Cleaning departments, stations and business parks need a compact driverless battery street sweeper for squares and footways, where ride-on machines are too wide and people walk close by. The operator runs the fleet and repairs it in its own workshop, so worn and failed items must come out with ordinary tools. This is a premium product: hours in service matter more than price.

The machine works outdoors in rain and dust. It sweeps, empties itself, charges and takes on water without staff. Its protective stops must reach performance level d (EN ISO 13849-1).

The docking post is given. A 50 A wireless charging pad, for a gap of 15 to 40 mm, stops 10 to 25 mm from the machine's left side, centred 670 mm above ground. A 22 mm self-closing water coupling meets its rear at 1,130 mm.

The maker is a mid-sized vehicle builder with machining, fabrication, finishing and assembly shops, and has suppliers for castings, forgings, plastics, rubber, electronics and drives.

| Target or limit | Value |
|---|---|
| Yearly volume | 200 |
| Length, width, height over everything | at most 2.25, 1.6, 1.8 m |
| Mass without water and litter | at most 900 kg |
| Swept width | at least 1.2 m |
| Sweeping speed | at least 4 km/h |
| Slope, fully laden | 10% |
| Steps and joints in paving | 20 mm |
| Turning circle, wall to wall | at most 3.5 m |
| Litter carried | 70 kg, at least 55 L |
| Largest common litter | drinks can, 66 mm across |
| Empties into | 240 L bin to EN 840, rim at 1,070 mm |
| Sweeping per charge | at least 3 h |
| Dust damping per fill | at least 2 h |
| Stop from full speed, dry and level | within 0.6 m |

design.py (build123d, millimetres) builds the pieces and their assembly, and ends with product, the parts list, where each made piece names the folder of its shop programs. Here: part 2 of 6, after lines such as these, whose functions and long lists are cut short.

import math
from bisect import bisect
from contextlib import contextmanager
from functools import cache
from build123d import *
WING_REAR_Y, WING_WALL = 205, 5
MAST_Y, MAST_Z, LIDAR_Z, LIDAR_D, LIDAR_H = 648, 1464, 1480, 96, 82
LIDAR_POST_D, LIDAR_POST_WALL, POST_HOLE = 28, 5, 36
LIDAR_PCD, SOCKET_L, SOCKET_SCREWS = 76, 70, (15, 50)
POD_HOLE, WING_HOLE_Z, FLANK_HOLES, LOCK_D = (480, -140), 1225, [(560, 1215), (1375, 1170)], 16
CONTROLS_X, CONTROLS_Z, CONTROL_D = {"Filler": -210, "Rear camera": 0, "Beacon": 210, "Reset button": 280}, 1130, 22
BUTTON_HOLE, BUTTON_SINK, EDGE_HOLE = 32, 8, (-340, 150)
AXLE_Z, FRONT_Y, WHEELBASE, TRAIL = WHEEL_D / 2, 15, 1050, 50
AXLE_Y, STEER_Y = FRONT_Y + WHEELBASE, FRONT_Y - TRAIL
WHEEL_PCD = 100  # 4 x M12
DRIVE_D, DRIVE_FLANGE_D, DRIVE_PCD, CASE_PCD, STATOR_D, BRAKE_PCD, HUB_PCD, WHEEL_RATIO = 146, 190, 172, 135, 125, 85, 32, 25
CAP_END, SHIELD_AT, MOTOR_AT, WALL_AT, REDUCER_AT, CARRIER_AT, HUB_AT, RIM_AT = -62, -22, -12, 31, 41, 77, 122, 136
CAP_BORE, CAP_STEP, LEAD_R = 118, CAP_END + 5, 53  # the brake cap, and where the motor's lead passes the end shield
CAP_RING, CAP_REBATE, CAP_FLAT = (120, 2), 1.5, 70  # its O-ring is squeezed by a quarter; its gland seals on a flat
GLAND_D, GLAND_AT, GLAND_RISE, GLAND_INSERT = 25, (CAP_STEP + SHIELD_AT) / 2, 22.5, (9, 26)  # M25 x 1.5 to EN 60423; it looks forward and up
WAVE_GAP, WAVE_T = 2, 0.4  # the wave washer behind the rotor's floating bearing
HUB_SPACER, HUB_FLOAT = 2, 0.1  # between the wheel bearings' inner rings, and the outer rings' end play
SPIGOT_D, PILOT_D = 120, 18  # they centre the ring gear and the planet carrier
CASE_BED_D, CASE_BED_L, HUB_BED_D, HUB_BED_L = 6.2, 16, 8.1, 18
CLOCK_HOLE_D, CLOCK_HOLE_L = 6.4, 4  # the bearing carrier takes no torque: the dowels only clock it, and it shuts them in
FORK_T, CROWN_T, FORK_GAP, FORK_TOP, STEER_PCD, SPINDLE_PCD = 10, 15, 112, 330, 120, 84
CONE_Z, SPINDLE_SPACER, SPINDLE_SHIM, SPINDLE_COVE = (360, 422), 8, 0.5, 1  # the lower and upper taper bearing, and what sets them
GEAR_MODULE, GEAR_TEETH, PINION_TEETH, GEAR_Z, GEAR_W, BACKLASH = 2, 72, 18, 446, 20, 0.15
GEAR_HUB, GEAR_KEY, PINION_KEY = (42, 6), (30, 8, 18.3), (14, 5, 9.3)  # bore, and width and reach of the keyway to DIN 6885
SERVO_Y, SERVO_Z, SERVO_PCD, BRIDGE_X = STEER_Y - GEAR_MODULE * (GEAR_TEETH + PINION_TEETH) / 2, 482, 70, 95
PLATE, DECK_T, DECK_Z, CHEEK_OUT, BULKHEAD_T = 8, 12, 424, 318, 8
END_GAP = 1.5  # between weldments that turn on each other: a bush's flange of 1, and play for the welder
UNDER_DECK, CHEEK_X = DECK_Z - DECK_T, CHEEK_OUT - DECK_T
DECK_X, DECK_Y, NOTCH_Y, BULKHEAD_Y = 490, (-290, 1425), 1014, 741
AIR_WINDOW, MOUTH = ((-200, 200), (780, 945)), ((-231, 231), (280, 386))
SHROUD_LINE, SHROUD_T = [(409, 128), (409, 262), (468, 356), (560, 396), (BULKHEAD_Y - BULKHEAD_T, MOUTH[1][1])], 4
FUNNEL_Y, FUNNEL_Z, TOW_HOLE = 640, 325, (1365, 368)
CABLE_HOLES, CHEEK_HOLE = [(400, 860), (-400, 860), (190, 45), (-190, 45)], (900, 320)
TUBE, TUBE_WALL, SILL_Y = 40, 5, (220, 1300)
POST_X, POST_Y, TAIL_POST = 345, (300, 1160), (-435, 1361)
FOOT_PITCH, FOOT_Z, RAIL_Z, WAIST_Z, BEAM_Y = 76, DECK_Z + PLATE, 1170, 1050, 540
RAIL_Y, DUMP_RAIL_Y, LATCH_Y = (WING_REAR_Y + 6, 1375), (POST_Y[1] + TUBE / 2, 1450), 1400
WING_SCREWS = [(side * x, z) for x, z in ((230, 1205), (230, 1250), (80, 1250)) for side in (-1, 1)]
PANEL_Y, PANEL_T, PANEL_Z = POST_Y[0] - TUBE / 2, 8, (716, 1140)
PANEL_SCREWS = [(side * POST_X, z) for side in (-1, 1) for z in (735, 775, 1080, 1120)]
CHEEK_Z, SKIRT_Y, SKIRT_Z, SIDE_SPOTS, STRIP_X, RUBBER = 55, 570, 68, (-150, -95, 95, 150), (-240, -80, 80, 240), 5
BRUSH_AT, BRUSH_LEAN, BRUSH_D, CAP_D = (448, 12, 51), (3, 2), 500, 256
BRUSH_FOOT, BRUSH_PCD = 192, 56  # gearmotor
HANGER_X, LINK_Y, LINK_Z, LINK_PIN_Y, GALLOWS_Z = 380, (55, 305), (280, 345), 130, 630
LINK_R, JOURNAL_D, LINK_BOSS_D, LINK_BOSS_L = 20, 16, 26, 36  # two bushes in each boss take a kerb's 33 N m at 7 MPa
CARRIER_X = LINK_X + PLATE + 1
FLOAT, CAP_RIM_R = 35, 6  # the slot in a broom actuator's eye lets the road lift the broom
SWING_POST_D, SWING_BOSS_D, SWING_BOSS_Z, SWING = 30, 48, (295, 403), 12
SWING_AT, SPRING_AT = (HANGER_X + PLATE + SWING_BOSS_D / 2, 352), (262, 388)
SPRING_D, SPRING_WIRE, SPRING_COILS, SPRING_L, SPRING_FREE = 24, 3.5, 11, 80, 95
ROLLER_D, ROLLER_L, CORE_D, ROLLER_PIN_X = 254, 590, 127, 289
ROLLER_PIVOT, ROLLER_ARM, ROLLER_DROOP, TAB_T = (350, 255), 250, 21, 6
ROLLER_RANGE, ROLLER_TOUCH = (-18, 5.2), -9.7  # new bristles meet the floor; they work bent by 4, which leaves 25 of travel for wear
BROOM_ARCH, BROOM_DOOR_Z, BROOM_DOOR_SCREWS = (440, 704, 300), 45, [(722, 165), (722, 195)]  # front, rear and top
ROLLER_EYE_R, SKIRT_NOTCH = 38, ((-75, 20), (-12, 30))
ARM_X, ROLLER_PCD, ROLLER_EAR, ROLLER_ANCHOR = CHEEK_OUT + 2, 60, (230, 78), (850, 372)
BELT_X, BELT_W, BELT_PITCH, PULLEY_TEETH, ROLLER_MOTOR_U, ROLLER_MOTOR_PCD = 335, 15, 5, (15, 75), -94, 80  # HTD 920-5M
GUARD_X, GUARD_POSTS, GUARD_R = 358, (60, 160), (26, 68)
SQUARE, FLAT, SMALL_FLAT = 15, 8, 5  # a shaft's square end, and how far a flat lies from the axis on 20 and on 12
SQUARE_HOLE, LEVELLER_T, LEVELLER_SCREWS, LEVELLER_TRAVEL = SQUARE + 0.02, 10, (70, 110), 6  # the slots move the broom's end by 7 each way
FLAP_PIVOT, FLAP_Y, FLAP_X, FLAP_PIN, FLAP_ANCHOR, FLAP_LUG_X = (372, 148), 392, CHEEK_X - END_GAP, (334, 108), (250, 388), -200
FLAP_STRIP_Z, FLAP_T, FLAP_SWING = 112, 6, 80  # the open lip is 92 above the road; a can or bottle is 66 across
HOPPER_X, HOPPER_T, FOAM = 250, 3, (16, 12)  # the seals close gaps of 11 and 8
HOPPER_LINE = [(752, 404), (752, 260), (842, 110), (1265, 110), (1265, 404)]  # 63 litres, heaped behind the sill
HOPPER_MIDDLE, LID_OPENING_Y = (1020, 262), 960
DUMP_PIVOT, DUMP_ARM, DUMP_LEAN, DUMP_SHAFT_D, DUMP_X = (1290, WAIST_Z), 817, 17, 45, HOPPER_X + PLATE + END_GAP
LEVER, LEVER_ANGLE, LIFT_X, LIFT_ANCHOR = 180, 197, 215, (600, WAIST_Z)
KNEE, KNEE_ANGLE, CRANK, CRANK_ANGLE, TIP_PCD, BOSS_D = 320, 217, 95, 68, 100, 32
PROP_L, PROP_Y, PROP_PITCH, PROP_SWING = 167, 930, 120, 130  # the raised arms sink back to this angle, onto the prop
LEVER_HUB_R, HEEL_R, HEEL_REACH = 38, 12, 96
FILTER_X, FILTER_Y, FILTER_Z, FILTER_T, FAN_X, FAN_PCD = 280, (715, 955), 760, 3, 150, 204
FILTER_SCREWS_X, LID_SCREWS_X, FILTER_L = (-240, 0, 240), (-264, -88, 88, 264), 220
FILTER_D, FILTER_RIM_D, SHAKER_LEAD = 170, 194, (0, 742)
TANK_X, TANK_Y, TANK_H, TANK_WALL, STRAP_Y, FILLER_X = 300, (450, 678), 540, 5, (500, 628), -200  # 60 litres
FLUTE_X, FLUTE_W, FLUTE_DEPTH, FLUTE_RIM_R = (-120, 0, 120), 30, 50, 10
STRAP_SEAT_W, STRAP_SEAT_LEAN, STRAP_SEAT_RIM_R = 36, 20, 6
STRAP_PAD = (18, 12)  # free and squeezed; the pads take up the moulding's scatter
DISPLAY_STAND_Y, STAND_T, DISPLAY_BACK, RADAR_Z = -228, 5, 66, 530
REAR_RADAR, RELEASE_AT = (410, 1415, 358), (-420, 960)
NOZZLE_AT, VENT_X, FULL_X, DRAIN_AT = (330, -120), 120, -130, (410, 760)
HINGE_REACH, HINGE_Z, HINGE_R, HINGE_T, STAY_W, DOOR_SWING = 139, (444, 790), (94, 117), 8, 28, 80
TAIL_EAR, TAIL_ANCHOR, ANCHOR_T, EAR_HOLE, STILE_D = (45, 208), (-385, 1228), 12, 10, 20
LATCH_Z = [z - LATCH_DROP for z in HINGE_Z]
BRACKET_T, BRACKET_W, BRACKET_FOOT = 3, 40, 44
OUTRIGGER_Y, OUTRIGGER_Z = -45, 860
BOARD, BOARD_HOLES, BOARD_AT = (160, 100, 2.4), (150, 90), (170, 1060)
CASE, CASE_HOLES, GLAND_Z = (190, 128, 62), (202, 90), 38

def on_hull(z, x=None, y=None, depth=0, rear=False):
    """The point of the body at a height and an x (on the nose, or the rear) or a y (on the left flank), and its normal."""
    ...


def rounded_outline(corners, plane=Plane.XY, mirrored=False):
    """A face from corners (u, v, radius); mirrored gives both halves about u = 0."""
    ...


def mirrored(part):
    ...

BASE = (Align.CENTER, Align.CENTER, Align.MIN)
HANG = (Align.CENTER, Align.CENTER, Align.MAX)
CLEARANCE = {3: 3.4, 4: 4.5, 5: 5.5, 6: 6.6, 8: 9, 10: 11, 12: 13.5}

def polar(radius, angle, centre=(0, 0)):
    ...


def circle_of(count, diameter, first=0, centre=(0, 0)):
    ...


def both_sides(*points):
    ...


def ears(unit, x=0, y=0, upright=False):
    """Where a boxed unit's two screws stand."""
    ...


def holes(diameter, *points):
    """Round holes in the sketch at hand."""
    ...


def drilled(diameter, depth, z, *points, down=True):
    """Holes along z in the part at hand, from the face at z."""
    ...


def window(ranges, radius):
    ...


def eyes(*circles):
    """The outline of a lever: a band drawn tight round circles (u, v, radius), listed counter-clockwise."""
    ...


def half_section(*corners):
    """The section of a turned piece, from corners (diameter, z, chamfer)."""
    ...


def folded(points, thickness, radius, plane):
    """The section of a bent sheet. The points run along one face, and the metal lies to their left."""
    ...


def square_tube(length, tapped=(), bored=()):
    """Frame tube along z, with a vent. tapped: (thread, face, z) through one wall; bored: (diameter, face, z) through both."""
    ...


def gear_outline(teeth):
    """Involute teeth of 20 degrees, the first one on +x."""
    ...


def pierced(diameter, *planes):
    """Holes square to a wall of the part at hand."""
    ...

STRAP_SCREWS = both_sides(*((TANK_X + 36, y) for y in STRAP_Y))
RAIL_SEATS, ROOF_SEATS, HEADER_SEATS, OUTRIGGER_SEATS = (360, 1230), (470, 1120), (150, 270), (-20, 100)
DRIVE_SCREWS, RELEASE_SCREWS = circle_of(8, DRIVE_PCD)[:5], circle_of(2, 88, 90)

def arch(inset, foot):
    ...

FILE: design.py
@cache
def make_cheek():
    """Side wall of the broom tunnel and of the hopper bay. A wheel drive goes into its slot from below, with the wheel on it."""
    half = DRIVE_D / 2 + 0.2
    slot = [(AXLE_Y - half, 110, 6), (AXLE_Y - half, AXLE_Z + half, half), (AXLE_Y + half, AXLE_Z + half, half), (AXLE_Y + half, 110, 6)]
    with BuildPart() as cheek:
        with BuildSketch(Plane.YZ):
            add(rounded_outline([(328, UNDER_DECK), (328, 140, 20), (395, CHEEK_Z, 15), *arch(0, CHEEK_Z), (770, CHEEK_Z, 20), (820, 110, 20), *slot,
                                 (1185, 110, 30), (1260, 240, 60), (DECK_Y[1] - 15, 330, 20), (DECK_Y[1] - 15, UNDER_DECK)]))
            holes(23, ROLLER_PIVOT)
            holes(40, CHEEK_HOLE)
            holes(30, TOW_HOLE)
            holes(CLEARANCE[8], *[(AXLE_Y + u, AXLE_Z + v) for u, v in DRIVE_SCREWS])
            holes(8, FLAP_PIVOT, *BROOM_DOOR_SCREWS)
            holes(10, ROLLER_ANCHOR)
            holes(6, *[(SKIRT_Y + u, SKIRT_Z) for u in SIDE_SPOTS[::3]])
        extrude(amount=DECK_T)
    return cheek.part


@cache
def make_broom_door():
    """Closes the cheek's arch, through which a worn broom slides off its shaft; the skirt's strip holds its lower edge."""
    with BuildPart() as door:
        with BuildSketch(Plane.YZ):
            add(rounded_outline(arch(1, BROOM_DOOR_Z)))
            way = [polar(ROLLER_ARM, lift - ROLLER_DROOP, ROLLER_PIVOT) for lift in (ROLLER_RANGE[0], sum(ROLLER_RANGE) / 2, ROLLER_RANGE[1])]
            add(eyes(*[(*spot, ROLLER_EYE_R + 1) for spot in way]), mode=Mode.SUBTRACT)
            holes(6, *[(SKIRT_Y + u, SKIRT_Z) for u in SIDE_SPOTS[1:3]])
        extrude(amount=DECK_T)
    return door.part


@cache
def make_broom_door_tab():
    (y, low), (_, high) = BROOM_DOOR_SCREWS
    with BuildPart() as tab:
        with BuildSketch(Plane.YZ):
            add(window(((y - 60, y + 16), (low - 16, high + 16)), 6))
            holes(CLEARANCE[8], *BROOM_DOOR_SCREWS)
        extrude(amount=TAB_T)
    return tab.part


@cache
def make_shroud():
    """The roller carries litter up along this wall, which turns it over and into the hopper's mouth. Its foot laps behind the flap."""
    (y0, z0), (y1, z1) = SHROUD_LINE[-2:]
    back = SHROUD_T * (z0 - z1) / math.hypot(y1 - y0, z1 - z0)  # its upper edge meets the bulkhead
    with BuildPart() as shroud:
        extrude(folded([*SHROUD_LINE[:-1], (y1 - back, z1)], SHROUD_T, 8, Plane.YZ), amount=CHEEK_X, both=True)
    return shroud.part


FUNNEL_ENDS = Vector(MOUTH[0][1], BULKHEAD_Y - BULKHEAD_T), Vector(CHEEK_X, FUNNEL_Y)


@cache
def make_funnel_plate():
    """Leads what the roller's ends throw from the cheek to the mouth."""
    length = (FUNNEL_ENDS[1] - FUNNEL_ENDS[0]).length
    with BuildPart() as plate:
        with BuildSketch(Plane.XZ):
            add(rounded_outline([(0, MOUTH[1][0]), (length, FUNNEL_Z), (length, MOUTH[1][1] + 4), (0, MOUTH[1][1] - 1)]))
        extrude(amount=SHROUD_T)
    return plate.part


@cache
def make_bulkhead():
    with BuildPart() as bulkhead:
        with BuildSketch(Plane.XZ.offset(-BULKHEAD_Y)):
            add(window(((-CHEEK_X, CHEEK_X), (CHEEK_Z, UNDER_DECK)), 0))
            add(window(MOUTH, 15), mode=Mode.SUBTRACT)
            holes(6, *[(x, SKIRT_Z) for x in STRIP_X])
        extrude(amount=BULKHEAD_T)
    return bulkhead.part


@cache
def make_sill():
    return square_tube(SILL_Y[1] - SILL_Y[0])


@cache
def make_brush_hanger():
    """Swings on a post with both links of a brush, and reaches up through the deck to the actuator's rear eye."""
    (low, high), top, front = SWING_BOSS_Z, GALLOWS_Z + 24, LINK_PIN_Y - 14
    with BuildPart() as hanger:
        with BuildSketch(Plane.YZ):
            add(rounded_outline([(SWING_AT[1] + 22, low, 6), (SWING_AT[1] + 22, high + 3, 6), (226, high + 3, 8), (226, 480, 60), (195, top, 20), (front, top, 12),
                                 (front, GALLOWS_Z - 13, 12), (160, GALLOWS_Z - 13, 8), (172, 358, 30), (255, 358, 20), (LINK_Y[1] - 20, 325, 20),
                                 (LINK_Y[1] - 20, LINK_Z[0] - 20, 18), (LINK_Y[1] + 20, LINK_Z[0] - 20, 18), (LINK_Y[1] + 35, low, 10)]))
            holes(JOURNAL_D, *[(LINK_Y[1], z) for z in LINK_Z])
            holes(10, (LINK_PIN_Y, GALLOWS_Z))
            holes(12, SPRING_AT)
        extrude(amount=PLATE)
    return hanger.part


@cache
def make_swing_boss():
    with BuildPart() as boss:
        length, bore = SWING_BOSS_Z[1] - SWING_BOSS_Z[0], SWING_POST_D + 4
        revolve(half_section((bore, 0, 0.5), (SWING_BOSS_D, 0, 0.5), (SWING_BOSS_D, length, 0.5), (bore, length, 0.5)))
    return boss.part


SWING_FOOT = SWING_BOSS_Z[0] - 1.3


@cache
def make_swing_post():
    collar, seat = SWING_BOSS_Z[1] + 1, SWING_POST_D - 0.05
    with BuildPart() as post:
        revolve(half_section((0, SWING_FOOT), (seat, SWING_FOOT, 1), (seat, collar), (42, collar, 0.5), (42, UNDER_DECK, 0.5), (SWING_POST_D, UNDER_DECK),
                             (SWING_POST_D, DECK_Z - 3, 1), (0, DECK_Z - 3)))
        drilled(12, 24, SWING_FOOT, (0, 0), down=False)
    return post.part


@cache
def make_spring_lug():
    y, z = SPRING_AT
    with BuildPart() as lug:
        with BuildSketch(Plane.YZ):
            add(rounded_outline([(y - 28, UNDER_DECK), (y - 15, z - 15, 12), (y + 15, z - 15, 12), (y + 28, UNDER_DECK)]))
            holes(12, SPRING_AT)
        extrude(amount=PLATE)
    return lug.part


@cache
def make_swing_spring():  # the coils are drawn as a tube
    return ring(SPRING_D - 2 * SPRING_WIRE, SPRING_D, 0, SPRING_L)


@cache
def make_radar_plate():
    """Hangs under the deck's rear edge; the radar looks out through the plastic skin."""
    with BuildPart() as plate:
        with BuildSketch():
            add(rounded_outline([(72, UNDER_DECK - REAR_RADAR[2]), (72, -30, 8)], mirrored=True))
            holes(5, *ears("Radar"))
        extrude(amount=-STAND_T)
    return plate.part


@cache
def make_latch_post():
    return square_tube(LATCH_Z[1] - DECK_Z)


@cache
def make_latch_plate():
    """Carries the stop and the bolt for the free end of a tail door arm."""
    with BuildPart() as plate:
        with BuildSketch():
            add(rounded_outline([(17, LATCH_Y + TUBE / 2), (17, BOLT_AT[1] + 20, 12)], mirrored=True))
            holes(16, (0, BOLT_AT[1]))
            holes(6, (0, BUFFER_Y))
        extrude(amount=-PLATE)
    return plate.part


@cache
def make_flap_anchor():
    with BuildPart() as lug:
        with BuildSketch(Plane.YZ):
            add(rounded_outline([(FLAP_ANCHOR[0] - 18, UNDER_DECK), (FLAP_ANCHOR[0] - 9, FLAP_ANCHOR[1] - 11, 10), (FLAP_ANCHOR[0] + 9, FLAP_ANCHOR[1] - 11, 10),
                                 (FLAP_ANCHOR[0] + 18, UNDER_DECK)]))
            holes(8, FLAP_ANCHOR)
        extrude(amount=PLATE)
    return lug.part


def stud(length):
    with BuildPart() as boss:
        revolve(half_section((8, 0), (20, 0, 0.5), (20, length, 0.5), (8, length)))
    return boss.part


@cache
def make_short_stud():
    return stud(10)


@cache
def make_hanger_stud():
    return stud(PLATE + 1)


@cache
def make_long_stud():
    return stud(20)


@cache
def make_anchor_stud():
    return stud(TAIL_EYE_Z - HINGE_Z[1])


@cache
def make_foot():
    with BuildPart() as foot:
        with BuildSketch():
            RectangleRounded(48, FOOT_PITCH + 32, 6)
            holes(CLEARANCE[8], (0, -FOOT_PITCH / 2), (0, FOOT_PITCH / 2))
        extrude(amount=PLATE)
    return foot.part


POST_L, CROSS_L = RAIL_Z - TUBE / 2 - FOOT_Z, 2 * POST_X - TUBE
PIVOT_SCREWS = (-22, 22)


@cache
def make_front_post():
    return square_tube(POST_L, [(5, (0, -1), z - FOOT_Z) for x, z in PANEL_SCREWS if x > 0])


@cache
def make_rear_post():
    return square_tube(POST_L)


@cache
def make_dump_rail():
    """Runs on from the waist rail behind the rear post, to the dump pivot and a stop button."""
    pivot = DUMP_PIVOT[0] - DUMP_RAIL_Y[0]
    return square_tube(DUMP_RAIL_Y[1] - DUMP_RAIL_Y[0], [(5, (-1, 0), pivot + y) for y in PIVOT_SCREWS], [(20, (-1, 0), pivot)])


@cache
def make_tail_post():
    return square_tube(HINGE_Z[1] - ANCHOR_T - FOOT_Z)


@cache
def make_top_rail():
    return square_tube(RAIL_Y[1] - RAIL_Y[0], [(5, (0, 1), y - RAIL_Y[0]) for y in RAIL_SEATS + ROOF_SEATS])


@cache
def make_waist_rail():
    return square_tube(POST_Y[1] - POST_Y[0] - TUBE, [(6, (0, 1), PROP_Y + way * PROP_PITCH / 2 - POST_Y[0] - TUBE / 2) for way in (-1, 1)])


@cache
def make_outrigger():
    return square_tube(PANEL_Y - OUTRIGGER_Y, [(5, (0, 1), y - OUTRIGGER_Y) for y in OUTRIGGER_SEATS])


@cache
def make_front_cross_tube():
    return square_tube(CROSS_L)


@cache
def make_wing_plate():
    """Welded to the front cross tube; it backs the wing's rear wall over its whole height."""
    with BuildPart() as plate:
        with BuildSketch(Plane.XZ.offset(-RAIL_Y[0])):
            add(window(((-250, 250), (RAIL_Z - TUBE / 2, 1264)), 8))
            holes(CLEARANCE[5], *WING_SCREWS)
            holes(36, (0, WING_HOLE_Z))
        extrude(amount=RAIL_Y[0] - WING_REAR_Y)
    return plate.part


@cache
def make_rear_cross_tube():
    return square_tube(CROSS_L, [(5, (0, 1), CROSS_L / 2 + side * x) for x in HEADER_SEATS for side in (-1, 1)])


LIDAR_BORE, LIDAR_SEAT = LIDAR_POST_D - 2 * LIDAR_POST_WALL, LIDAR_Z + PLATE
LIDAR_SCREWS, LIDAR_DOWELS = circle_of(3, LIDAR_PCD, 90), circle_of(2, LIDAR_PCD)


@cache
def make_mast_cross_tube():
    return square_tube(CROSS_L, bored=[(LIDAR_BORE, (0, 1), CROSS_L / 2)])


@cache
def make_lidar_socket():
    """Two screws draw the lidar's post against one of its walls."""
    return square_tube(SOCKET_L, [(CLEARANCE[6], (1, 0), z) for z in SOCKET_SCREWS])

@cache
def make_lidar_post():
    with BuildPart() as post:
        add(ring(LIDAR_BORE, LIDAR_POST_D, 0, LIDAR_SEAT - 3 - RAIL_TOP))
        with Locations(*[Plane((0, 0, z), z_dir=(1, 0, 0)).location for z in SOCKET_SCREWS]):
            Cylinder(3, LIDAR_POST_D, align=BASE, mode=Mode.SUBTRACT)
    return post.part


@cache
def make_lidar_plate():
    """The lowest part of the lidar's drum; two dowels set its heading."""
    with BuildPart() as plate:
        with BuildSketch():
            Circle(LIDAR_D / 2)
            holes(LIDAR_POST_D + 0.4, (0, 0))
            holes(CLEARANCE[5], *LIDAR_SCREWS)
            holes(4, *LIDAR_DOWELS)
        extrude(amount=PLATE)
    return plate.part


@cache
def button_seat(side=1):
    """The face that a stop button is clamped to, just behind the header, and its bracket's heading."""
    point, normal = on_hull(CONTROLS_Z, x=POST_X, rear=True)
    point, normal = (Vector(side * v.X, v.Y, v.Z) for v in (point - normal * BUTTON_SINK, normal))
    return Plane(point, z_dir=normal).location, math.degrees(math.atan2(normal.Y, normal.X))


@cache
def make_button_bracket():
    """Takes the blow on a stop button to the dump rail; built about the button, with +x outward."""
    seat = button_seat()[0]
    rise = seat.z_axis.direction.Z
    out, up = Vector(math.sqrt(1 - rise ** 2), rise), Vector(-rise, math.sqrt(1 - rise ** 2))
    knee = up * -34
    heel = knee - out * ((seat.position.Z + knee.Y - WAIST_Z - TUBE / 2) / rise)
    with BuildPart() as angle:
        extrude(folded([tuple(p)[:2] for p in (heel - Vector(60, 0), heel, knee, up * 22)], STAND_T, 5, Plane.XZ), amount=BRACKET_W / 2, both=True)
        pierced(CONTROL_D + 0.3, Plane((0, 0, 0), z_dir=(out.X, 0, out.Y)))
    return angle.part


@cache
def make_lift_beam():
    return square_tube(CROSS_L)


@cache
def make_lift_lug():
    with BuildPart() as lug:
        with BuildSketch(Plane.YZ):
            root, tip = BEAM_Y + TUBE / 2, LIFT_ANCHOR[0] + 19
            add(rounded_outline([(root, WAIST_Z - 19), (tip, WAIST_Z - 19, 18), (tip, WAIST_Z + 19, 18), (root, WAIST_Z + 19)]))
            holes(16, LIFT_ANCHOR)
        extrude(amount=10)
    return lug.part


@cache
def make_hinge_plate():
    """From a post's face out to a door's pivot, with holes for the two stop screws."""
    with BuildPart() as plate:
        with BuildSketch():
            back = TUBE / 2 - HINGE_REACH
            add(rounded_outline([(back, -15), (-30, -15, 20), (0, -46, 10), (17, -46, 5), (17, 28, 10), (-40, 28, 20), (-70, 15, 20), (back, 15)]))
            holes(8, (0, 0))
            holes(6, *DOOR_STOPS)
        extrude(amount=-PLATE)
    return plate.part


STOP_R = 35
STOP_ANGLE = math.degrees(math.asin((12 + 5) / STOP_R))
DOOR_STOPS = [polar(STOP_R, 180 - STOP_ANGLE), polar(STOP_R, 180 + DOOR_SWING + STOP_ANGLE)]


@cache
def make_tail_anchor():
    """Caps the tail post, and carries both the actuator's anchor and the door's upper pivot, so the thrust stays in one plate. Its neck clears the stile."""
    (x, y), (hinge_x, hinge_y), land = TAIL_ANCHOR, TAIL_HINGE, TUBE / 2 + 7
    with BuildPart() as plate:
        with BuildSketch():
            add(rounded_outline([(x - 22, y - 16, 14), (x + 22, y - 16, 14), (hinge_x + land, TAIL_POST[1] + land, 20), (hinge_x + 4, hinge_y - 50, 30),
                                 (hinge_x + 18, hinge_y + 15, 12), (hinge_x - land, hinge_y + 15, 25), (hinge_x - land, TAIL_POST[1] - land, 20)]))
            holes(8, TAIL_ANCHOR, TAIL_HINGE)
        extrude(amount=-ANCHOR_T)
    return plate.part


# ---------------------------------------------------------------- pieces: wheel drive
CASE_DOWELS, HUB_DOWELS = circle_of(2, CASE_PCD), circle_of(4, HUB_PCD, 45)


@cache
def make_motor_housing():
    spigot = REDUCER_AT + 3
    with BuildPart() as housing:
        revolve(half_section((STATOR_D, MOTOR_AT, 1), (DRIVE_D, MOTOR_AT, 1), (DRIVE_D, 0), (DRIVE_FLANGE_D, 0, 0.5), (DRIVE_FLANGE_D, 12, 1), (DRIVE_D, 12),
                             (DRIVE_D, REDUCER_AT, 0.5), (SPIGOT_D - 0.03, REDUCER_AT), (SPIGOT_D - 0.03, spigot, 0.5), (112, spigot), (112, REDUCER_AT),
                             (30, REDUCER_AT), (30, WALL_AT + 8), (35.02, WALL_AT + 8), (35.02, WALL_AT - 2, 0.5), (STATOR_D, WALL_AT - 2)))
        drilled(8, 12, 12, *DRIVE_SCREWS)
        drilled(5, 14, REDUCER_AT, *circle_of(6, CASE_PCD, 30))
        drilled(CASE_BED_D, CASE_BED_L, REDUCER_AT, *CASE_DOWELS)
        drilled(5, 14, MOTOR_AT, *circle_of(8, CASE_PCD, GLAND_RISE), down=False)  # four serve on the left, the others on the right
    return housing.part


@cache
def make_end_shield():
    with BuildPart() as shield:
        revolve(half_section((27, SHIELD_AT), (DRIVE_D - 1, SHIELD_AT, 0.5), (DRIVE_D - 1, MOTOR_AT, 0.5), (STATOR_D - 0.05, MOTOR_AT), (STATOR_D - 0.05, MOTOR_AT + 3, 0.5),
                             (32.01, MOTOR_AT + 3, 0.5), (32.01, MOTOR_AT - 6 - WAVE_GAP), (27, MOTOR_AT - 6 - WAVE_GAP)))
        drilled(CLEARANCE[5], 10, MOTOR_AT, *circle_of(4, CASE_PCD, 45))
        drilled(4, 13, MOTOR_AT + 3, *circle_of(3, BRAKE_PCD))
        drilled(10, 13, MOTOR_AT + 3, (-LEAD_R, 0))
    return shield.part


CAP_OUTLET = Plane((-CAP_FLAT, 0, GLAND_AT), x_dir=(0, 0, 1), z_dir=(-1, 0, 0)).location


@cache
def make_brake_cap():
    """Seals brake, encoder and motor against the road, with an O-ring in its mouth and a gland in its wall."""
    rebate = CAP_RING[0] + 2 * CAP_RING[1]
    with BuildPart() as cap:
        revolve(half_section((0, CAP_END), (CAP_BORE + 6, CAP_END, 1), (CAP_BORE + 6, CAP_STEP), (DRIVE_D - 1, CAP_STEP, 0.5), (DRIVE_D - 1, SHIELD_AT, 0.5),
                             (rebate, SHIELD_AT), (rebate, SHIELD_AT - CAP_REBATE), (CAP_BORE, SHIELD_AT - CAP_REBATE), (CAP_BORE, CAP_END + 3), (0, CAP_END + 3)))
        drilled(CLEARANCE[5], SHIELD_AT - CAP_STEP, SHIELD_AT, *circle_of(4, CASE_PCD, 45))
        with Locations(CAP_OUTLET):
            Box(60, 60, 10, align=BASE, mode=Mode.SUBTRACT)
            Cylinder(GLAND_D / 2, 20, align=HANG, mode=Mode.SUBTRACT)
    return cap.part


ROTOR_FLATS = (SHIELD_AT - 2, REDUCER_AT + 1)  # they drive the brake disc and the sun


@cache
def make_rotor_shaft():
    with BuildPart() as shaft:
        revolve(half_section((0, CAP_END + 5), (12, CAP_END + 5, 0.5), (12, MOTOR_AT - 7), (15.01, MOTOR_AT - 7, 0.5), (15.01, MOTOR_AT + 3), (20, MOTOR_AT + 3), (20, MOTOR_AT + 6),
                             (25, MOTOR_AT + 6, 0.5), (25, WALL_AT - 8), (30, WALL_AT - 8), (30, WALL_AT - 5), (22, WALL_AT - 5), (22, WALL_AT - 2), (17.01, WALL_AT - 2),
                             (17.01, WALL_AT + 9, 0.5), (12, WALL_AT + 9), (12, REDUCER_AT + 16, 0.5), (0, REDUCER_AT + 16)))
        with Locations((0, SMALL_FLAT + 5, ROTOR_FLATS[0] - 20), (0, SMALL_FLAT + 5, ROTOR_FLATS[1] + 20)):
            Box(20, 10, 40, mode=Mode.SUBTRACT)
    return shaft.part


@cache
def make_bearing_carrier():
    """The standing outer rings slide into their seats, H7, on either side of a rib."""
    spigot, rib = CARRIER_AT - 3, (CARRIER_AT + 17 + HUB_FLOAT, CARRIER_AT + 17 + HUB_SPACER)
    with BuildPart() as carrier:
        revolve(half_section((80.01, CARRIER_AT, 0.5), (112, CARRIER_AT), (112, spigot), (SPIGOT_D - 0.03, spigot, 0.5), (SPIGOT_D - 0.03, CARRIER_AT),
                             (DRIVE_D, CARRIER_AT, 0.5), (DRIVE_D, CARRIER_AT + 10, 1), (100, CARRIER_AT + 10), (100, HUB_AT - 2, 1), (80.01, HUB_AT - 2, 1),
                             (80.01, rib[1]), (72, rib[1]), (72, rib[0]), (80.01, rib[0])))
        drilled(CLEARANCE[5], 10, CARRIER_AT + 10, *circle_of(6, CASE_PCD, 30))
        drilled(CLOCK_HOLE_D, CLOCK_HOLE_L, CARRIER_AT, *CASE_DOWELS, down=False)
    return carrier.part


@cache
def make_wheel_hub():
    with BuildPart() as hub:
        revolve(half_section((0, CARRIER_AT - 3), (PILOT_D - 0.02, CARRIER_AT - 3, 0.5), (PILOT_D - 0.02, CARRIER_AT + 1),
                             (50.01, CARRIER_AT + 1, 1), (50.01, CARRIER_AT + 35), (60, CARRIER_AT + 35, 0.5), (60, HUB_AT), (126, HUB_AT, 1),
                             (126, RIM_AT, 1), (59.9, RIM_AT), (59.9, RIM_AT + 4, 1), (0, RIM_AT + 4)))
        drilled(12, RIM_AT - HUB_AT, RIM_AT, *circle_of(4, WHEEL_PCD, 45))
        drilled(CLEARANCE[8], 70, RIM_AT + 4, *circle_of(4, HUB_PCD))
        drilled(HUB_BED_D, HUB_BED_L, CARRIER_AT + 1, *HUB_DOWELS, down=False)  # the dowels carry the wheel's torque
    return hub.part


# ---------------------------------------------------------------- pieces: steering
@cache
def make_fork_crown():
    with BuildPart() as crown:
        with BuildSketch(Plane.XY.offset(FORK_TOP - CROWN_T)):
            RectangleRounded(FORK_GAP + 2 * FORK_T + 12, 120, 5)
            holes(30.4, (0, 0))
            holes(CLEARANCE[10], *SPINDLE_SCREWS)
        extrude(amount=CROWN_T)
    return crown.part


@cache
def make_fork_leg():
    with BuildPart() as leg:
        with BuildSketch(Plane.YZ):
            add(rounded_outline([(-55, FORK_TOP - CROWN_T), (-55, FORK_TOP - 55, 30), (TRAIL - 22, AXLE_Z - 28, 20), (TRAIL + 30, AXLE_Z - 28, 25),
                                 (TRAIL + 30, AXLE_Z + 30, 30), (55, FORK_TOP - 55, 30), (55, FORK_TOP - CROWN_T)]))
            holes(CLEARANCE[12], (TRAIL, AXLE_Z))
        extrude(amount=FORK_T)
    return leg.part


SPINDLE_SCREWS = [*circle_of(2, SPINDLE_PCD, 60), *circle_of(2, SPINDLE_PCD, 120)]
SPINDLE_TOP, KEY_Z, SPACER_Z = GEAR_Z + GEAR_W - 1, (443, 463), CONE_Z[1] - SPINDLE_SHIM - SPINDLE_SPACER


@cache
def make_spindle():
    """A 30 mm step at full speed bends it with 2 kN m, 165 MPa. The lower cone is tight on it, and the upper one slides."""
    shoulders = flange, lower, upper = (60, FORK_TOP + 14), (50.015, CONE_Z[0]), (34.98, SPACER_Z)
    with BuildPart() as spindle:
        revolve(half_section((0, FORK_TOP - 6), (30, FORK_TOP - 6, 1), (30, FORK_TOP), (108, FORK_TOP, 1), (108, FORK_TOP + 14, 1), flange, (60, CONE_Z[0], 0.5),
                             lower, (lower[0], CONE_Z[0] + 21), (44, CONE_Z[0] + 31), (44, SPACER_Z, 0.5), upper, (upper[0], 439, 0.5),
                             (29.98, 439), (29.98, SPINDLE_TOP, 1), (0, SPINDLE_TOP)))
        fillet([edge for edge in spindle.edges().filter_by(GeomType.CIRCLE) if (round(2 * edge.radius, 3), round(edge.arc_center.Z, 3)) in shoulders], SPINDLE_COVE)
        drilled(10, 14, FORK_TOP + 14, *SPINDLE_SCREWS)
        drilled(12, 24, SPINDLE_TOP, (0, 0))
        with BuildSketch(Plane.YZ.offset(11)):  # keyway to DIN 6885
            with Locations((0, sum(KEY_Z) / 2)):
                SlotOverall(KEY_Z[1] - KEY_Z[0], 8, rotation=90)
        extrude(amount=10, mode=Mode.SUBTRACT)
    return spindle.part


@cache
def make_steering_housing():
    with BuildPart() as housing:
        foot, cup = CONE_Z[0] - 10, CONE_Z[0] + 20
        revolve(half_section((79.97, foot, 1), (102, foot, 1), (102, UNDER_DECK - 14), (148, UNDER_DECK - 14, 1), (148, UNDER_DECK, 0.5), (90, UNDER_DECK), (90, 440, 1),
                             (61.97, 440, 0.5), (61.97, CONE_Z[1]), (56, CONE_Z[1]), (56, cup + 16), (72, cup + 8), (72, cup), (79.97, cup)))
        drilled(12, 14, UNDER_DECK, *circle_of(4, STEER_PCD, 45))
    return housing.part


@cache
def make_spindle_spacer():
    """With its shims it stops the upper cone, so that the cap's bolt is drawn tight and doesn't load the rollers."""
    with BuildPart() as spacer:
        revolve(half_section((35.2, 0, 1.2), (44, 0, 0.3), (44, SPINDLE_SPACER, 0.3), (35.2, SPINDLE_SPACER, 0.3)))
    return spacer.part


def spur_gear(teeth, width, key, hub=None):
    bore, key_width, reach = key
    with BuildPart() as gear:
        extrude(gear_outline(teeth), amount=width)
        if hub:
            Cylinder(hub[0] / 2, hub[1], align=HANG)
        with BuildSketch():
            Circle(bore / 2)
            Rectangle(reach, key_width, align=(Align.MIN, Align.CENTER))
        extrude(amount=2 * width, both=True, mode=Mode.SUBTRACT)
    return gear.part


@cache
def make_steering_gear():
    return spur_gear(GEAR_TEETH, GEAR_W, GEAR_KEY, GEAR_HUB)


@cache
def make_steering_pinion():
    return spur_gear(PINION_TEETH, GEAR_W + 2, PINION_KEY)


def end_washer(diameter, thickness, thread):
    with BuildPart() as washer:
        with BuildSketch():
            Circle(diameter / 2)
            holes(CLEARANCE[thread], (0, 0))
        extrude(amount=thickness)
    return washer.part


@cache
def make_spindle_cap():
    return end_washer(46, 6, 12)


@cache
def make_shaft_cap():
    return end_washer(27, 3, 6)


@cache
def make_servo_bridge():
    top = SERVO_Z - 6
    with BuildPart() as bridge:
        extrude(folded([(-BRIDGE_X - 18, DECK_Z), (-62, DECK_Z), (-62, top), (62, top), (62, DECK_Z), (BRIDGE_X + 18, DECK_Z)], 6, 8, Plane.XZ), amount=38, both=True)
        drilled(50.3, 6, SERVO_Z, (0, 0))
        drilled(CLEARANCE[5], 6, SERVO_Z, *circle_of(4, SERVO_PCD, 45))
        drilled(CLEARANCE[8], 6, DECK_Z + 6, *both_sides((BRIDGE_X, 0)))
    return bridge.part


@cache
def make_front_axle():
    with BuildPart() as axle:
        revolve(half_section((0, -FORK_GAP / 2), (25.01, -FORK_GAP / 2, 1), (25.01, -25), (32, -25, 0.5), (32, 25, 0.5), (25.01, 25), (25.01, FORK_GAP / 2, 1), (0, FORK_GAP / 2)))
        drilled(12, 24, FORK_GAP / 2, (0, 0))
        drilled(12, 24, -FORK_GAP / 2, (0, 0), down=False)
    return axle.part


@cache
def make_axle_spacer():
    with BuildPart() as spacer:
        revolve(half_section((25.2, 0, 0.5), (32, 0, 0.5), (32, FORK_GAP / 2 - 40, 0.5), (25.2, FORK_GAP / 2 - 40, 0.5)))
    return spacer.part


# ---------------------------------------------------------------- pieces: brushes, roller and flap
BRUSH_FRAME = Pos(BRUSH_AT) * Rot(BRUSH_LEAN[0], 0, 0)


@cache
def make_left_brush_carrier():
    """Built about the brush's foot point; the shelf leans outward with the brush."""
    pins = [(BRUSH_FRAME.inverse() * Pos(0, LINK_Y[0], z)).position for z in LINK_Z]
    upright, lean, top = CARRIER_X - BRUSH_AT[0], math.radians(BRUSH_LEAN[1]), pins[1].Z + LINK_R
    shelf = lambda x: (x, BRUSH_FOOT / math.cos(lean) - x * math.tan(lean))
    with BuildPart() as carrier:
        extrude(folded([(upright, top + 1), shelf(upright), shelf(45)], PLATE, 12, Plane.XZ), amount=120, both=True)
        side = rounded_outline([(-38, 150), (pins[0].Y + 20, 150), (pins[1].Y + 20, top, 18), (pins[1].Y - 18, top, 14), (-38, 235, 10)], Plane.YZ)
        extrude(side, amount=100, both=True, mode=Mode.INTERSECT)
        with BuildSketch(Plane.YZ.offset(upright)):
            with Locations(*[(p.Y, p.Z) for p in pins]):
                Circle(JOURNAL_D / 2)
        extrude(amount=PLATE, mode=Mode.SUBTRACT)
        with BuildSketch(Plane(Rot(0, BRUSH_LEAN[1], 0) * Pos(0, 0, BRUSH_FOOT))):
            Circle(15)
            with Locations(*circle_of(4, BRUSH_PCD, 45)):
                Circle(CLEARANCE[6] / 2)
        extrude(amount=PLATE, mode=Mode.SUBTRACT)
    return carrier.part


def make_right_brush_carrier():
    return mirrored(make_left_brush_carrier())


@cache
def make_brush_link():
    with BuildPart() as link:
        with BuildSketch(Plane.YZ):
            add(eyes((LINK_Y[0], 0, LINK_R), (LINK_Y[1], 0, LINK_R)))
            holes(LINK_BOSS_D + 0.4, (LINK_Y[0], 0), (LINK_Y[1], 0))
            holes(8, (LINK_PIN_Y, 0))
        extrude(amount=PLATE)
    return link.part


@cache
def make_link_boss():
    """Lies flush in each eye of a brush link, is fillet welded on the side where it stands out, and is then reamed for its two bushes."""
    with BuildPart() as boss:
        revolve(half_section((JOURNAL_D + 2, 0, 0.5), (LINK_BOSS_D, 0, 0.5), (LINK_BOSS_D, LINK_BOSS_L, 0.5), (JOURNAL_D + 2, LINK_BOSS_L, 0.5)))
    return boss.part


JOURNAL_L = LINK_BOSS_L + 2.2  # over both bushes' flanges, with play


@cache
def make_link_journal():
    """Passes through the hanger or the carrier, and is welded round its head."""
    head, seat = -PLATE - 4, JOURNAL_D - 0.04
    with BuildPart() as journal:
        revolve(half_section((0, head), (20, head, 0.5), (20, -PLATE), (seat, -PLATE), (seat, JOURNAL_L, 1), (0, JOURNAL_L)))
        drilled(6, 16, JOURNAL_L, (0, 0))
    return journal.part


@cache
def make_brush_cap():
    """Shallow cap over the bristle ring, with the hub for the gearmotor's 20 mm shaft."""
    with BuildPart() as cap:
        revolve(half_section((20, 110, 0.5), (CAP_D - 6, 110), (CAP_D - 6, 124), (CAP_D - 26, 124), (44, 136), (44, 160, 1), (20, 160, 0.5)))
        fillet(cap.edges().filter_by(GeomType.CIRCLE).group_by(SortBy.RADIUS)[-1], CAP_RIM_R)
        drilled(6, 20, 110, *circle_of(3, 90), down=False)
        with Locations(Plane((0, 0, 148), z_dir=(1, 0, 0)).location):
            Cylinder(4, 60, mode=Mode.SUBTRACT)
    return cap.part


def roller_arm(heel, features, squared=False):
    """Built about the pivot, with +y toward the roller. Its lobe keeps the broom door's slot covered as the roller sinks."""
    lobe = polar(ROLLER_ARM, ROLLER_RANGE[1] - ROLLER_RANGE[0])
    with BuildPart() as arm:
        with BuildSketch(Plane.YZ):
            add(eyes(heel, (ROLLER_ARM, 0, ROLLER_EYE_R), (*lobe, ROLLER_EYE_R + 6)))
            if squared:
                Rectangle(SQUARE_HOLE, SQUARE_HOLE, mode=Mode.SUBTRACT)
            holes(38, (ROLLER_ARM, 0))
            holes(CLEARANCE[5], *circle_of(4, ROLLER_PCD, 45, (ROLLER_ARM, 0)))
            for diameter, points in features:
                holes(diameter, *points)
        extrude(amount=PLATE)
    return arm.part


@cache
def make_drive_arm():
    motor = (ROLLER_MOTOR_U, 0)
    return roller_arm((*motor, 52), [(40, [motor]), (7.5, circle_of(4, ROLLER_MOTOR_PCD, 45, motor)), (6, [(u, 0) for u in GUARD_POSTS])], True)


@cache
def make_idler_arm():
    return roller_arm((0, 0, 24), [(20, [(0, 0)]), (8, [ROLLER_EAR, *[(u, 0) for u in LEVELLER_SCREWS]])])


@cache
def make_levelling_lever():
    """Ties the idler arm to the arm shaft's square. Its two screws are drawn tight with the hanging broom set level."""
    with BuildPart() as lever:
        with BuildSketch(Plane.YZ):
            add(eyes((0, 0, 22), (LEVELLER_SCREWS[-1], 0, 18)))
            Rectangle(SQUARE_HOLE, SQUARE_HOLE, mode=Mode.SUBTRACT)
            with Locations(*[(u, 0) for u in LEVELLER_SCREWS]):
                SlotCenterToCenter(LEVELLER_TRAVEL, CLEARANCE[8], rotation=90, mode=Mode.SUBTRACT)
        extrude(amount=LEVELLER_T)
    return lever.part


def squared_shaft(*hubs):
    """20 mm bar with a square and an M6 hole at each end, for two hubs (inner face, thickness)."""
    ends = [(face - math.copysign(24, face), face, face + math.copysign(thickness - 0.5, face)) for face, thickness in hubs]
    with BuildPart() as shaft:
        upper, lower = ([(20, seat), (19.95, seat), (19.95, tip, 0.5), (0, tip)] for seat, _, tip in ends)
        revolve(half_section(*upper, *lower[::-1]))
        for _, face, tip in ends:
            with Locations((0, 0, tip)), PolarLocations(SQUARE / 2, 4):
                Box(10, 30, 2 * abs(tip - face), align=(Align.MIN, Align.CENTER, Align.CENTER), mode=Mode.SUBTRACT)
            drilled(6, 16, tip, (0, 0), down=tip > 0)
    return shaft.part


@cache
def make_arm_shaft():
    return squared_shaft((ARM_X, PLATE), (-ARM_X - PLATE, LEVELLER_T))


ROLLER_BEARING_X, PULLEY_END = ARM_X - 14, BELT_X + BELT_W + 2


@cache
def make_roller_shaft():
    end = PULLEY_END - 0.5
    with BuildPart() as shaft:
        revolve(half_section((0, -ARM_X), (19.98, -ARM_X, 1), (19.98, -ROLLER_BEARING_X), (25, -ROLLER_BEARING_X, 0.5), (25, ROLLER_BEARING_X, 0.5), (20.01, ROLLER_BEARING_X),
                             (20.01, end, 1), (0, end)))
        with Locations((0, 0, ROLLER_PIN_X)):
            Cylinder(4, 30, rotation=(0, 90, 0), mode=Mode.SUBTRACT)
        with Locations((0, FLAT, end)):
            Box(30, 10, 2 * (end - BELT_X), align=(Align.CENTER, Align.MIN, Align.CENTER), mode=Mode.SUBTRACT)
        drilled(6, 16, end, (0, 0))
    return shaft.part


@cache
def make_broom_collar():
    """Holds the broom on its driving pin, and keeps string out of the bearing."""
    length = ROLLER_BEARING_X - ROLLER_L / 2 - 0.3
    with BuildPart() as collar:
        revolve(half_section((25.1, 0, 0.5), (70, 0, 0.5), (70, 4, 0.5), (28.5, 4), (28.5, length), (25.1, length)))
    return collar.part


@cache
def make_roller_housing():
    with BuildPart() as housing:
        revolve(half_section((34, -18), (74, -18, 1), (74, 0, 0.5), (46.985, 0, 0.5), (46.985, -14), (34, -14)))
        drilled(5, 18, 0, *circle_of(4, ROLLER_PCD, 45))
    return housing.part


@cache
def make_belt_guard():
    with BuildPart() as guard:
        with BuildSketch(Plane.YZ):
            add(eyes((ROLLER_MOTOR_U, 0, GUARD_R[0]), (ROLLER_ARM, 0, GUARD_R[1])))
            holes(CLEARANCE[6], *[(u, 0) for u in GUARD_POSTS])
            holes(30, (ROLLER_ARM, 0))
        extrude(amount=2)
    return guard.part


GUARD_TAPER = math.degrees(math.asin((GUARD_R[1] - GUARD_R[0]) / (ROLLER_ARM - ROLLER_MOTOR_U)))


@cache
def make_guard_strip():
    """Welded to the guard along each run of the belt, from one pulley to the other."""
    with BuildPart() as band:
        with BuildSketch():
            Rectangle(GUARD_X - BELT_X, 340, align=(Align.MAX, Align.MIN))
        extrude(amount=1, both=True)
    return band.part


@cache
def make_flap_plate():
    with BuildPart() as flap:
        tip = FLAP_PIVOT[0] - 16
        extrude(folded([(-FLAP_X, tip), (-FLAP_X, FLAP_Y + FLAP_T), (FLAP_X, FLAP_Y + FLAP_T), (FLAP_X, tip)][::-1], FLAP_T, 6, Plane.XY.offset(95)), amount=70, dir=(0, 0, 1))
        with BuildSketch(Plane.YZ):
            with Locations(FLAP_PIVOT):
                Circle(6)
        extrude(amount=FLAP_X, both=True, mode=Mode.SUBTRACT)
        with BuildSketch(Plane.XZ.offset(-FLAP_Y)):
            with Locations(*[(x, FLAP_STRIP_Z) for x in STRIP_X]):
                Circle(3)
        extrude(amount=-FLAP_T, mode=Mode.SUBTRACT)
    return flap.part


@cache
def make_flap_lug():
    with BuildPart() as lug:
        with BuildSketch(Plane.YZ):
            add(rounded_outline([(FLAP_Y, 140), (FLAP_PIN[0] - 13, FLAP_PIN[1] + 13, 12), (FLAP_PIN[0] - 13, FLAP_PIN[1] - 13, 12), (FLAP_Y, 100)]))
            holes(8, FLAP_PIN)
        extrude(amount=PLATE)
    return lug.part


def strip(span, heights, spots, thickness, notch=None):
    """A skirt or its clamp strip, about the line of its M6 screws. It dips under the notch, into which a roller arm sinks."""
    with BuildPart() as piece:
        with BuildSketch():
            add(window((span, heights), 3))
            if notch:
                (front, rear), (low, _) = notch
                add(window(((front - 16, rear + 16), (low - 16, heights[1])), 8))
                add(window(notch, 8), mode=Mode.SUBTRACT)
            holes(CLEARANCE[6], *[(u, 0) for u in spots])
        extrude(amount=thickness)
    return piece.part


SIDE_SPAN, CROSS_SPAN, GROUND_GAP = (-170, 170), (-296, 296), 6


@cache
def make_side_skirt():
    return strip(SIDE_SPAN, (GROUND_GAP - SKIRT_Z, 11), SIDE_SPOTS, RUBBER, SKIRT_NOTCH)


@cache
def make_side_strip():
    return strip(SIDE_SPAN, (-11, 11), SIDE_SPOTS, 3, SKIRT_NOTCH)


@cache
def make_rear_skirt():
    return strip(CROSS_SPAN, (GROUND_GAP - SKIRT_Z, 11), STRIP_X, RUBBER)


@cache
def make_front_flap():
    return strip(CROSS_SPAN, (GROUND_GAP - FLAP_STRIP_Z, 11), STRIP_X, RUBBER)


@cache
def make_cross_strip():
    return strip(CROSS_SPAN, (-11, 11), STRIP_X, 3)


# ---------------------------------------------------------------- pieces: hopper and dump linkage
TIP_PIVOT = polar(DUMP_ARM, 270 - DUMP_LEAN, DUMP_PIVOT)
TIP_SHAFT = polar(KNEE, KNEE_ANGLE, DUMP_PIVOT)
CRANK_PIN, HOPPER_PIN = polar(CRANK, CRANK_ANGLE, TIP_SHAFT), polar(CRANK, CRANK_ANGLE, TIP_PIVOT)
LEVER_PIN = polar(LEVER, LEVER_ANGLE, DUMP_PIVOT)
HOPPER_IN, DUMP_T, DUMP_HALF = HOPPER_X - 3, 10, POST_X - TUBE / 2 - END_GAP


@cache
def make_hopper_side():
    with BuildPart() as side:
        with BuildSketch(Plane.YZ):
            add(rounded_outline([(y + dy, z + dz, 6) for (y, z), (dy, dz) in zip(HOPPER_LINE, ((0, 0), (0, -2), (-2, -3), (3, -3), (3, 0)))]))
            holes(BOSS_D + 0.4, TIP_PIVOT)
        extrude(amount=3)
    return side.part


@cache
def make_hopper_tub():
    """The mouth runs on round the upper front corner into the lid, so that the tipped hopper keeps nothing back."""
    with BuildPart() as tub:
        extrude(folded([(y, min(z, HOPPER_LINE[0][1] - HOPPER_T)) for y, z in HOPPER_LINE], HOPPER_T, 3, Plane.YZ), amount=HOPPER_IN, both=True)
        extrude(Plane.XZ.offset(-HOPPER_LINE[0][0]) * window((MOUTH[0], (MOUTH[1][0], DECK_Z)), 15), amount=5, both=True, mode=Mode.SUBTRACT)
    return tub.part


@cache
def make_hopper_lid():
    with BuildPart() as lid:
        with BuildSketch(Plane.XY.offset(HOPPER_LINE[0][1])):
            add(window(((-HOPPER_IN, HOPPER_IN), (HOPPER_LINE[0][0], HOPPER_LINE[-1][0])), 0))
            add(window((MOUTH[0], (FUNNEL_Y, LID_OPENING_Y)), 15), mode=Mode.SUBTRACT)
        extrude(amount=-HOPPER_T)
    return lid.part


@cache
def make_hopper_pad():
    with BuildPart() as pad:
        with BuildSketch(Plane.YZ):
            add(eyes((*TIP_PIVOT, 40), (*HOPPER_PIN, 24)))
            holes(BOSS_D + 0.4, TIP_PIVOT)
        extrude(amount=PLATE)
    return pad.part


@cache
def make_hopper_boss():
    """Takes the M16 thread of the pin on which the hopper tips."""
    with BuildPart() as boss:
        revolve(half_section((16, -18), (BOSS_D, -18, 1), (BOSS_D, 0, 0.5), (16, 0)))
    return boss.part


@cache
def make_hopper_stud():
    return stud(CRANK_X - HOPPER_X)


def foam_horseshoe(edge, ends, thickness):
    """A seal round three sides of the hopper's opening; both legs run from its edge to their ends."""
    x, wide = MOUTH[0][1], HOPPER_IN - MOUTH[0][1]
    back = edge + math.copysign(wide, edge - ends)
    with BuildPart() as seal:
        extrude(rounded_outline([(0, edge), (x, edge, 15), (x, ends), (x + wide, ends), (x + wide, back, 25), (0, back)], mirrored=True), amount=thickness)
    return seal.part


@cache
def make_mouth_seal():
    return foam_horseshoe(MOUTH[1][0], UNDER_DECK - FOAM[1], FOAM[0])


@cache
def make_air_seal():
    return foam_horseshoe(LID_OPENING_Y, BULKHEAD_Y, FOAM[1])


@cache
def make_dump_shaft():
    with BuildPart() as shaft:
        Cylinder(DUMP_SHAFT_D / 2, 2 * DUMP_HALF)
        drilled(23, 32, DUMP_HALF, (0, 0))
        with Locations((0, 0, DUMP_HALF - 32)):
            Cone(0, 11.35, 6.8, align=HANG, mode=Mode.SUBTRACT)
        split(bisect_by=Plane.XY)
        mirror(about=Plane.XY)
    return shaft.part


@cache
def make_dump_arm():
    """Cranked, so that it reaches out under the tail's header when it is raised."""
    with BuildPart() as arm:
        with BuildSketch(Plane.YZ):
            add(eyes((*DUMP_PIVOT, 40), (*TIP_SHAFT, 36)))
            add(eyes((*TIP_SHAFT, 34), (*TIP_PIVOT, 23)))
            holes(DUMP_SHAFT_D + 0.4, DUMP_PIVOT)
            holes(23, TIP_PIVOT, TIP_SHAFT)
        extrude(amount=DUMP_T)
    return arm.part

@cache
def make_dump_lever():
    """The edge from its hub to its heel stands square to the lift rod when it rests on the service prop."""
    rod = Vector(polar(LEVER, LEVER_ANGLE + PROP_SWING, DUMP_PIVOT)) - Vector(LIFT_ANCHOR)
    heel = Vector(DUMP_PIVOT) + Vector(HEEL_R - LEVER_HUB_R, -HEEL_REACH).rotate(Axis.Z, math.degrees(math.atan2(rod.Y, rod.X)) - PROP_SWING)
    with BuildPart() as lever:
        with BuildSketch(Plane.YZ):
            add(eyes((*DUMP_PIVOT, LEVER_HUB_R), (heel.X, heel.Y, HEEL_R), (*LEVER_PIN, 21)))
            holes(DUMP_SHAFT_D + 0.4, DUMP_PIVOT)
            holes(16, LEVER_PIN)
        extrude(amount=DUMP_T)
    return lever.part


@cache
def make_tip_motor_plate():
    with BuildPart() as plate:
        with BuildSketch(Plane.YZ):
            add(eyes((*DUMP_PIVOT, 38), (*TIP_SHAFT, 64)))
            holes(DUMP_SHAFT_D + 0.4, DUMP_PIVOT)
            holes(44, TIP_SHAFT)
            holes(CLEARANCE[8], *circle_of(4, TIP_PCD, KNEE_ANGLE + 45, TIP_SHAFT))
        extrude(amount=PLATE)
    return plate.part


CRANK_X, TIP_PIN_X = DUMP_X + DUMP_T + END_GAP, -52


@cache
def make_tip_shaft():
    with BuildPart() as shaft:
        add(squared_shaft((CRANK_X, PLATE), (-CRANK_X, PLATE)))
        with Locations((0, 0, TIP_PIN_X)):
            Cylinder(4, 30, rotation=(0, 90, 0), mode=Mode.SUBTRACT)
    return shaft.part


@cache
def make_tip_crank():
    """Built about its shaft, with +y toward the pin."""
    with BuildPart() as crank:
        with BuildSketch(Plane.YZ):
            add(eyes((0, 0, 21), (CRANK, 0, 14)))
            Rectangle(SQUARE + 0.15, SQUARE + 0.15, mode=Mode.SUBTRACT)
            holes(8, (CRANK, 0))
        extrude(amount=PLATE)
    return crank.part


@cache
def make_tip_link():
    with BuildPart() as link:
        with BuildSketch(Plane.YZ):
            add(eyes((*CRANK_PIN, 14), (*HOPPER_PIN, 14)))
            holes(12, CRANK_PIN, HOPPER_PIN)
        extrude(amount=PLATE)
    return link.part


@cache
def make_dump_pin():
    with BuildPart() as pin:
        revolve(half_section((0, -TUBE - 28), (19.95, -TUBE - 28, 1), (19.95, 0), (60, 0, 0.5), (60, 6, 1), (0, 6)))
        drilled(CLEARANCE[5], 6, 6, *[(y, 0) for y in PIVOT_SCREWS])
    return pin.part


@cache
def make_service_prop():
    """Laid over the lift rod from the left door, between the actuator and the levers' heels, before anyone works under the hopper.
    It bears 11 kN at 60 MPa, and is stowed on the left waist rail."""
    with BuildPart() as prop:
        extrude(folded([(-19, 34), (-19, 0), (19, 0), (19, 34)], 3, 3, Plane.XZ), amount=PROP_L / 2, both=True)
        drilled(CLEARANCE[6], 3, 3, *circle_of(2, PROP_PITCH, 90))
    return prop.part


CLEVIS_GRIP = 2 * DUMP_T + 31
CLIP_GROOVE = (12, -CLEVIS_GRIP - 1.65, -CLEVIS_GRIP - 0.3)  # for DIN 6799


@cache
def make_clevis_pin():
    root, low, high = CLIP_GROOVE
    with BuildPart() as pin:
        revolve(half_section((0, low - 4), (15.9, low - 4, 1), (15.9, low), (root, low), (root, high), (15.9, high), (15.9, 0), (24, 0), (24, 5, 1), (0, 5)))
    return pin.part


# ---------------------------------------------------------------- pieces: filter box, tank and electrics
FILTER_MID = sum(FILTER_Y) / 2
LID_Z, GASKET = FILTER_Z + 6, (6, 4)  # a cartridge hangs between two sponge rings: free and squeezed


@cache
def make_filter_wall():
    """Built about the box's middle; the rear wall is a second copy."""
    half = (FILTER_Y[1] - FILTER_Y[0]) / 2
    with BuildPart() as wall:
        extrude(folded([(-half - 28, DECK_Z), (-half + FILTER_T, DECK_Z), (-half + FILTER_T, FILTER_Z), (-half - 28, FILTER_Z)], FILTER_T, 3, Plane.YZ), amount=FILTER_X, both=True)
        drilled(CLEARANCE[6], FILTER_T, DECK_Z + FILTER_T, *[(x, -half - 17) for x in FILTER_SCREWS_X])
        drilled(8.7, FILTER_T, FILTER_Z, *[(x, -half - 17) for x in LID_SCREWS_X])  # for self-clinching nuts M6
        drilled(11, FILTER_T, FILTER_Z, *[(x, -half - 17) for x in FILTER_SCREWS_X])  # the driver passes here
    return wall.part


@cache
def make_filter_end():
    half = (FILTER_Y[1] - FILTER_Y[0]) / 2 - FILTER_T
    with BuildPart() as end:
        extrude(Plane.YZ * window(((-half, half), (DECK_Z, FILTER_Z)), 0), amount=FILTER_T)
    return end.part


LID_SCREWS = [(x, y) for x in LID_SCREWS_X for y in (FILTER_Y[0] - 17, FILTER_Y[1] + 17)]
FANS = both_sides((FAN_X, FILTER_MID))


@cache
def make_filter_lid():
    with BuildPart() as lid:
        with BuildSketch(Plane.XY.offset(FILTER_Z)):
            add(window(((-FILTER_X - 4, FILTER_X + 4), (FILTER_Y[0] - 28, FILTER_Y[1] + 28)), 6))
            holes(FILTER_D + 6, *FANS)
            holes(CLEARANCE[6], *LID_SCREWS)
            holes(6, *[p for fan in FANS for p in circle_of(4, FAN_PCD, 45, fan)])
            holes(16, SHAKER_LEAD)
        extrude(amount=LID_Z - FILTER_Z)
    return lid.part


SHAKER_Z = LID_Z + GASKET[1] - FILTER_L


@cache
def make_shaker_bar():
    """Hangs from the closed ends of both cartridges, and shakes them alone."""
    (_, front), (_, rear) = ears("Shaker", upright=True)
    with BuildPart() as bar:
        with BuildSketch():
            add(eyes((-FAN_X, 0, 16), (0, front, 22), (FAN_X, 0, 16), (0, rear, 22)))
            holes(CLEARANCE[8], *both_sides((FAN_X, 0)))
            holes(5, *ears("Shaker", upright=True))
        extrude(amount=-STAND_T)
    return bar.part


TANK_TOP, TANK_MID, STRAP_Z = DECK_Z + TANK_H, sum(TANK_Y) / 2, DECK_Z + TANK_H - 8


def tank_body(wall):
    with BuildPart() as tank:
        with Locations((0, TANK_MID, DECK_Z + wall)):
            Box(2 * (TANK_X - wall), TANK_Y[1] - TANK_Y[0] - 2 * wall, TANK_H - 2 * wall, align=BASE)
        fillet(tank.edges(), 24 - wall)
        with BuildSketch(Plane.XY.offset(DECK_Z - 1)):  # deep flutes keep the wide faces from bulging against battery and filter box
            with Locations(*[(x, y) for x in FLUTE_X for y in TANK_Y]):
                SlotOverall(2 * (FLUTE_DEPTH + wall), FLUTE_W + 2 * wall, rotation=90)
        extrude(amount=TANK_H + 2, mode=Mode.SUBTRACT)
        fillet(tank.edges(Select.NEW), FLUTE_RIM_R - wall)
        with BuildSketch(Plane.YZ):  # seats for the straps
            lean = math.radians(STRAP_SEAT_LEAN)
            root = STRAP_SEAT_W / 2 + wall * (1 / math.cos(lean) - math.tan(lean))
            with Locations(*[(y, STRAP_Z - wall) for y in STRAP_Y]):
                add(rounded_outline([(root, 0, 5 + wall), (root + 20 * math.tan(lean), 20)], mirrored=True))
        extrude(amount=TANK_X + 1, both=True, mode=Mode.SUBTRACT)
        fillet(tank.edges(Select.NEW), STRAP_SEAT_RIM_R - wall)
    return tank.part


LOW_WATER_Z = DECK_Z + 80
TANK_PORTS = [("Tank fitting", (FILLER_X, TANK_MID, TANK_TOP), (0, 0, 1)), ("Tank fitting", (-TANK_X, TANK_MID, DECK_Z + 45), (-1, 0, 0)),
              ("Tank fitting", (VENT_X, TANK_MID, TANK_TOP), (0, 0, 1)),
              ("Level switch", (TANK_X, TANK_MID, LOW_WATER_Z), (1, 0, 0)), ("Level switch", (FULL_X, TANK_MID, TANK_TOP), (0, 0, 1))]


@cache
def make_water_tank():
    with BuildPart() as tank:
        add(tank_body(0))
        add(tank_body(TANK_WALL), mode=Mode.SUBTRACT)
        with Locations(*[Plane(at, z_dir=way).location for _, at, way in TANK_PORTS]):
            Cylinder(11, 4 * TANK_WALL, mode=Mode.SUBTRACT)
    return tank.part


@cache
def make_tank_strap():
    foot, side, top = STRAP_SCREWS[0][0], TANK_X + STRAP_PAD[1], STRAP_Z + STRAP_PAD[1]
    with BuildPart() as strap:
        extrude(folded([(-foot - 14, DECK_Z), (-side, DECK_Z), (-side, top), (side, top), (side, DECK_Z), (foot + 14, DECK_Z)], 3, 4, Plane.XZ), amount=15, both=True)
        drilled(CLEARANCE[8], 3, DECK_Z + 3, *both_sides((foot, 0)))
    return strap.part


BOARD_POSTS = [(BOARD_AT[0] + u * BOARD_HOLES[0] / 2, BOARD_AT[1] + v * BOARD_HOLES[1] / 2) for u in (-1, 1) for v in (-1, 1)]
CASE_SCREWS = [(BOARD_AT[0] + u * CASE_HOLES[0] / 2, BOARD_AT[1] + v * CASE_HOLES[1] / 2) for u in (-1, 1) for v in (-1, 1)]
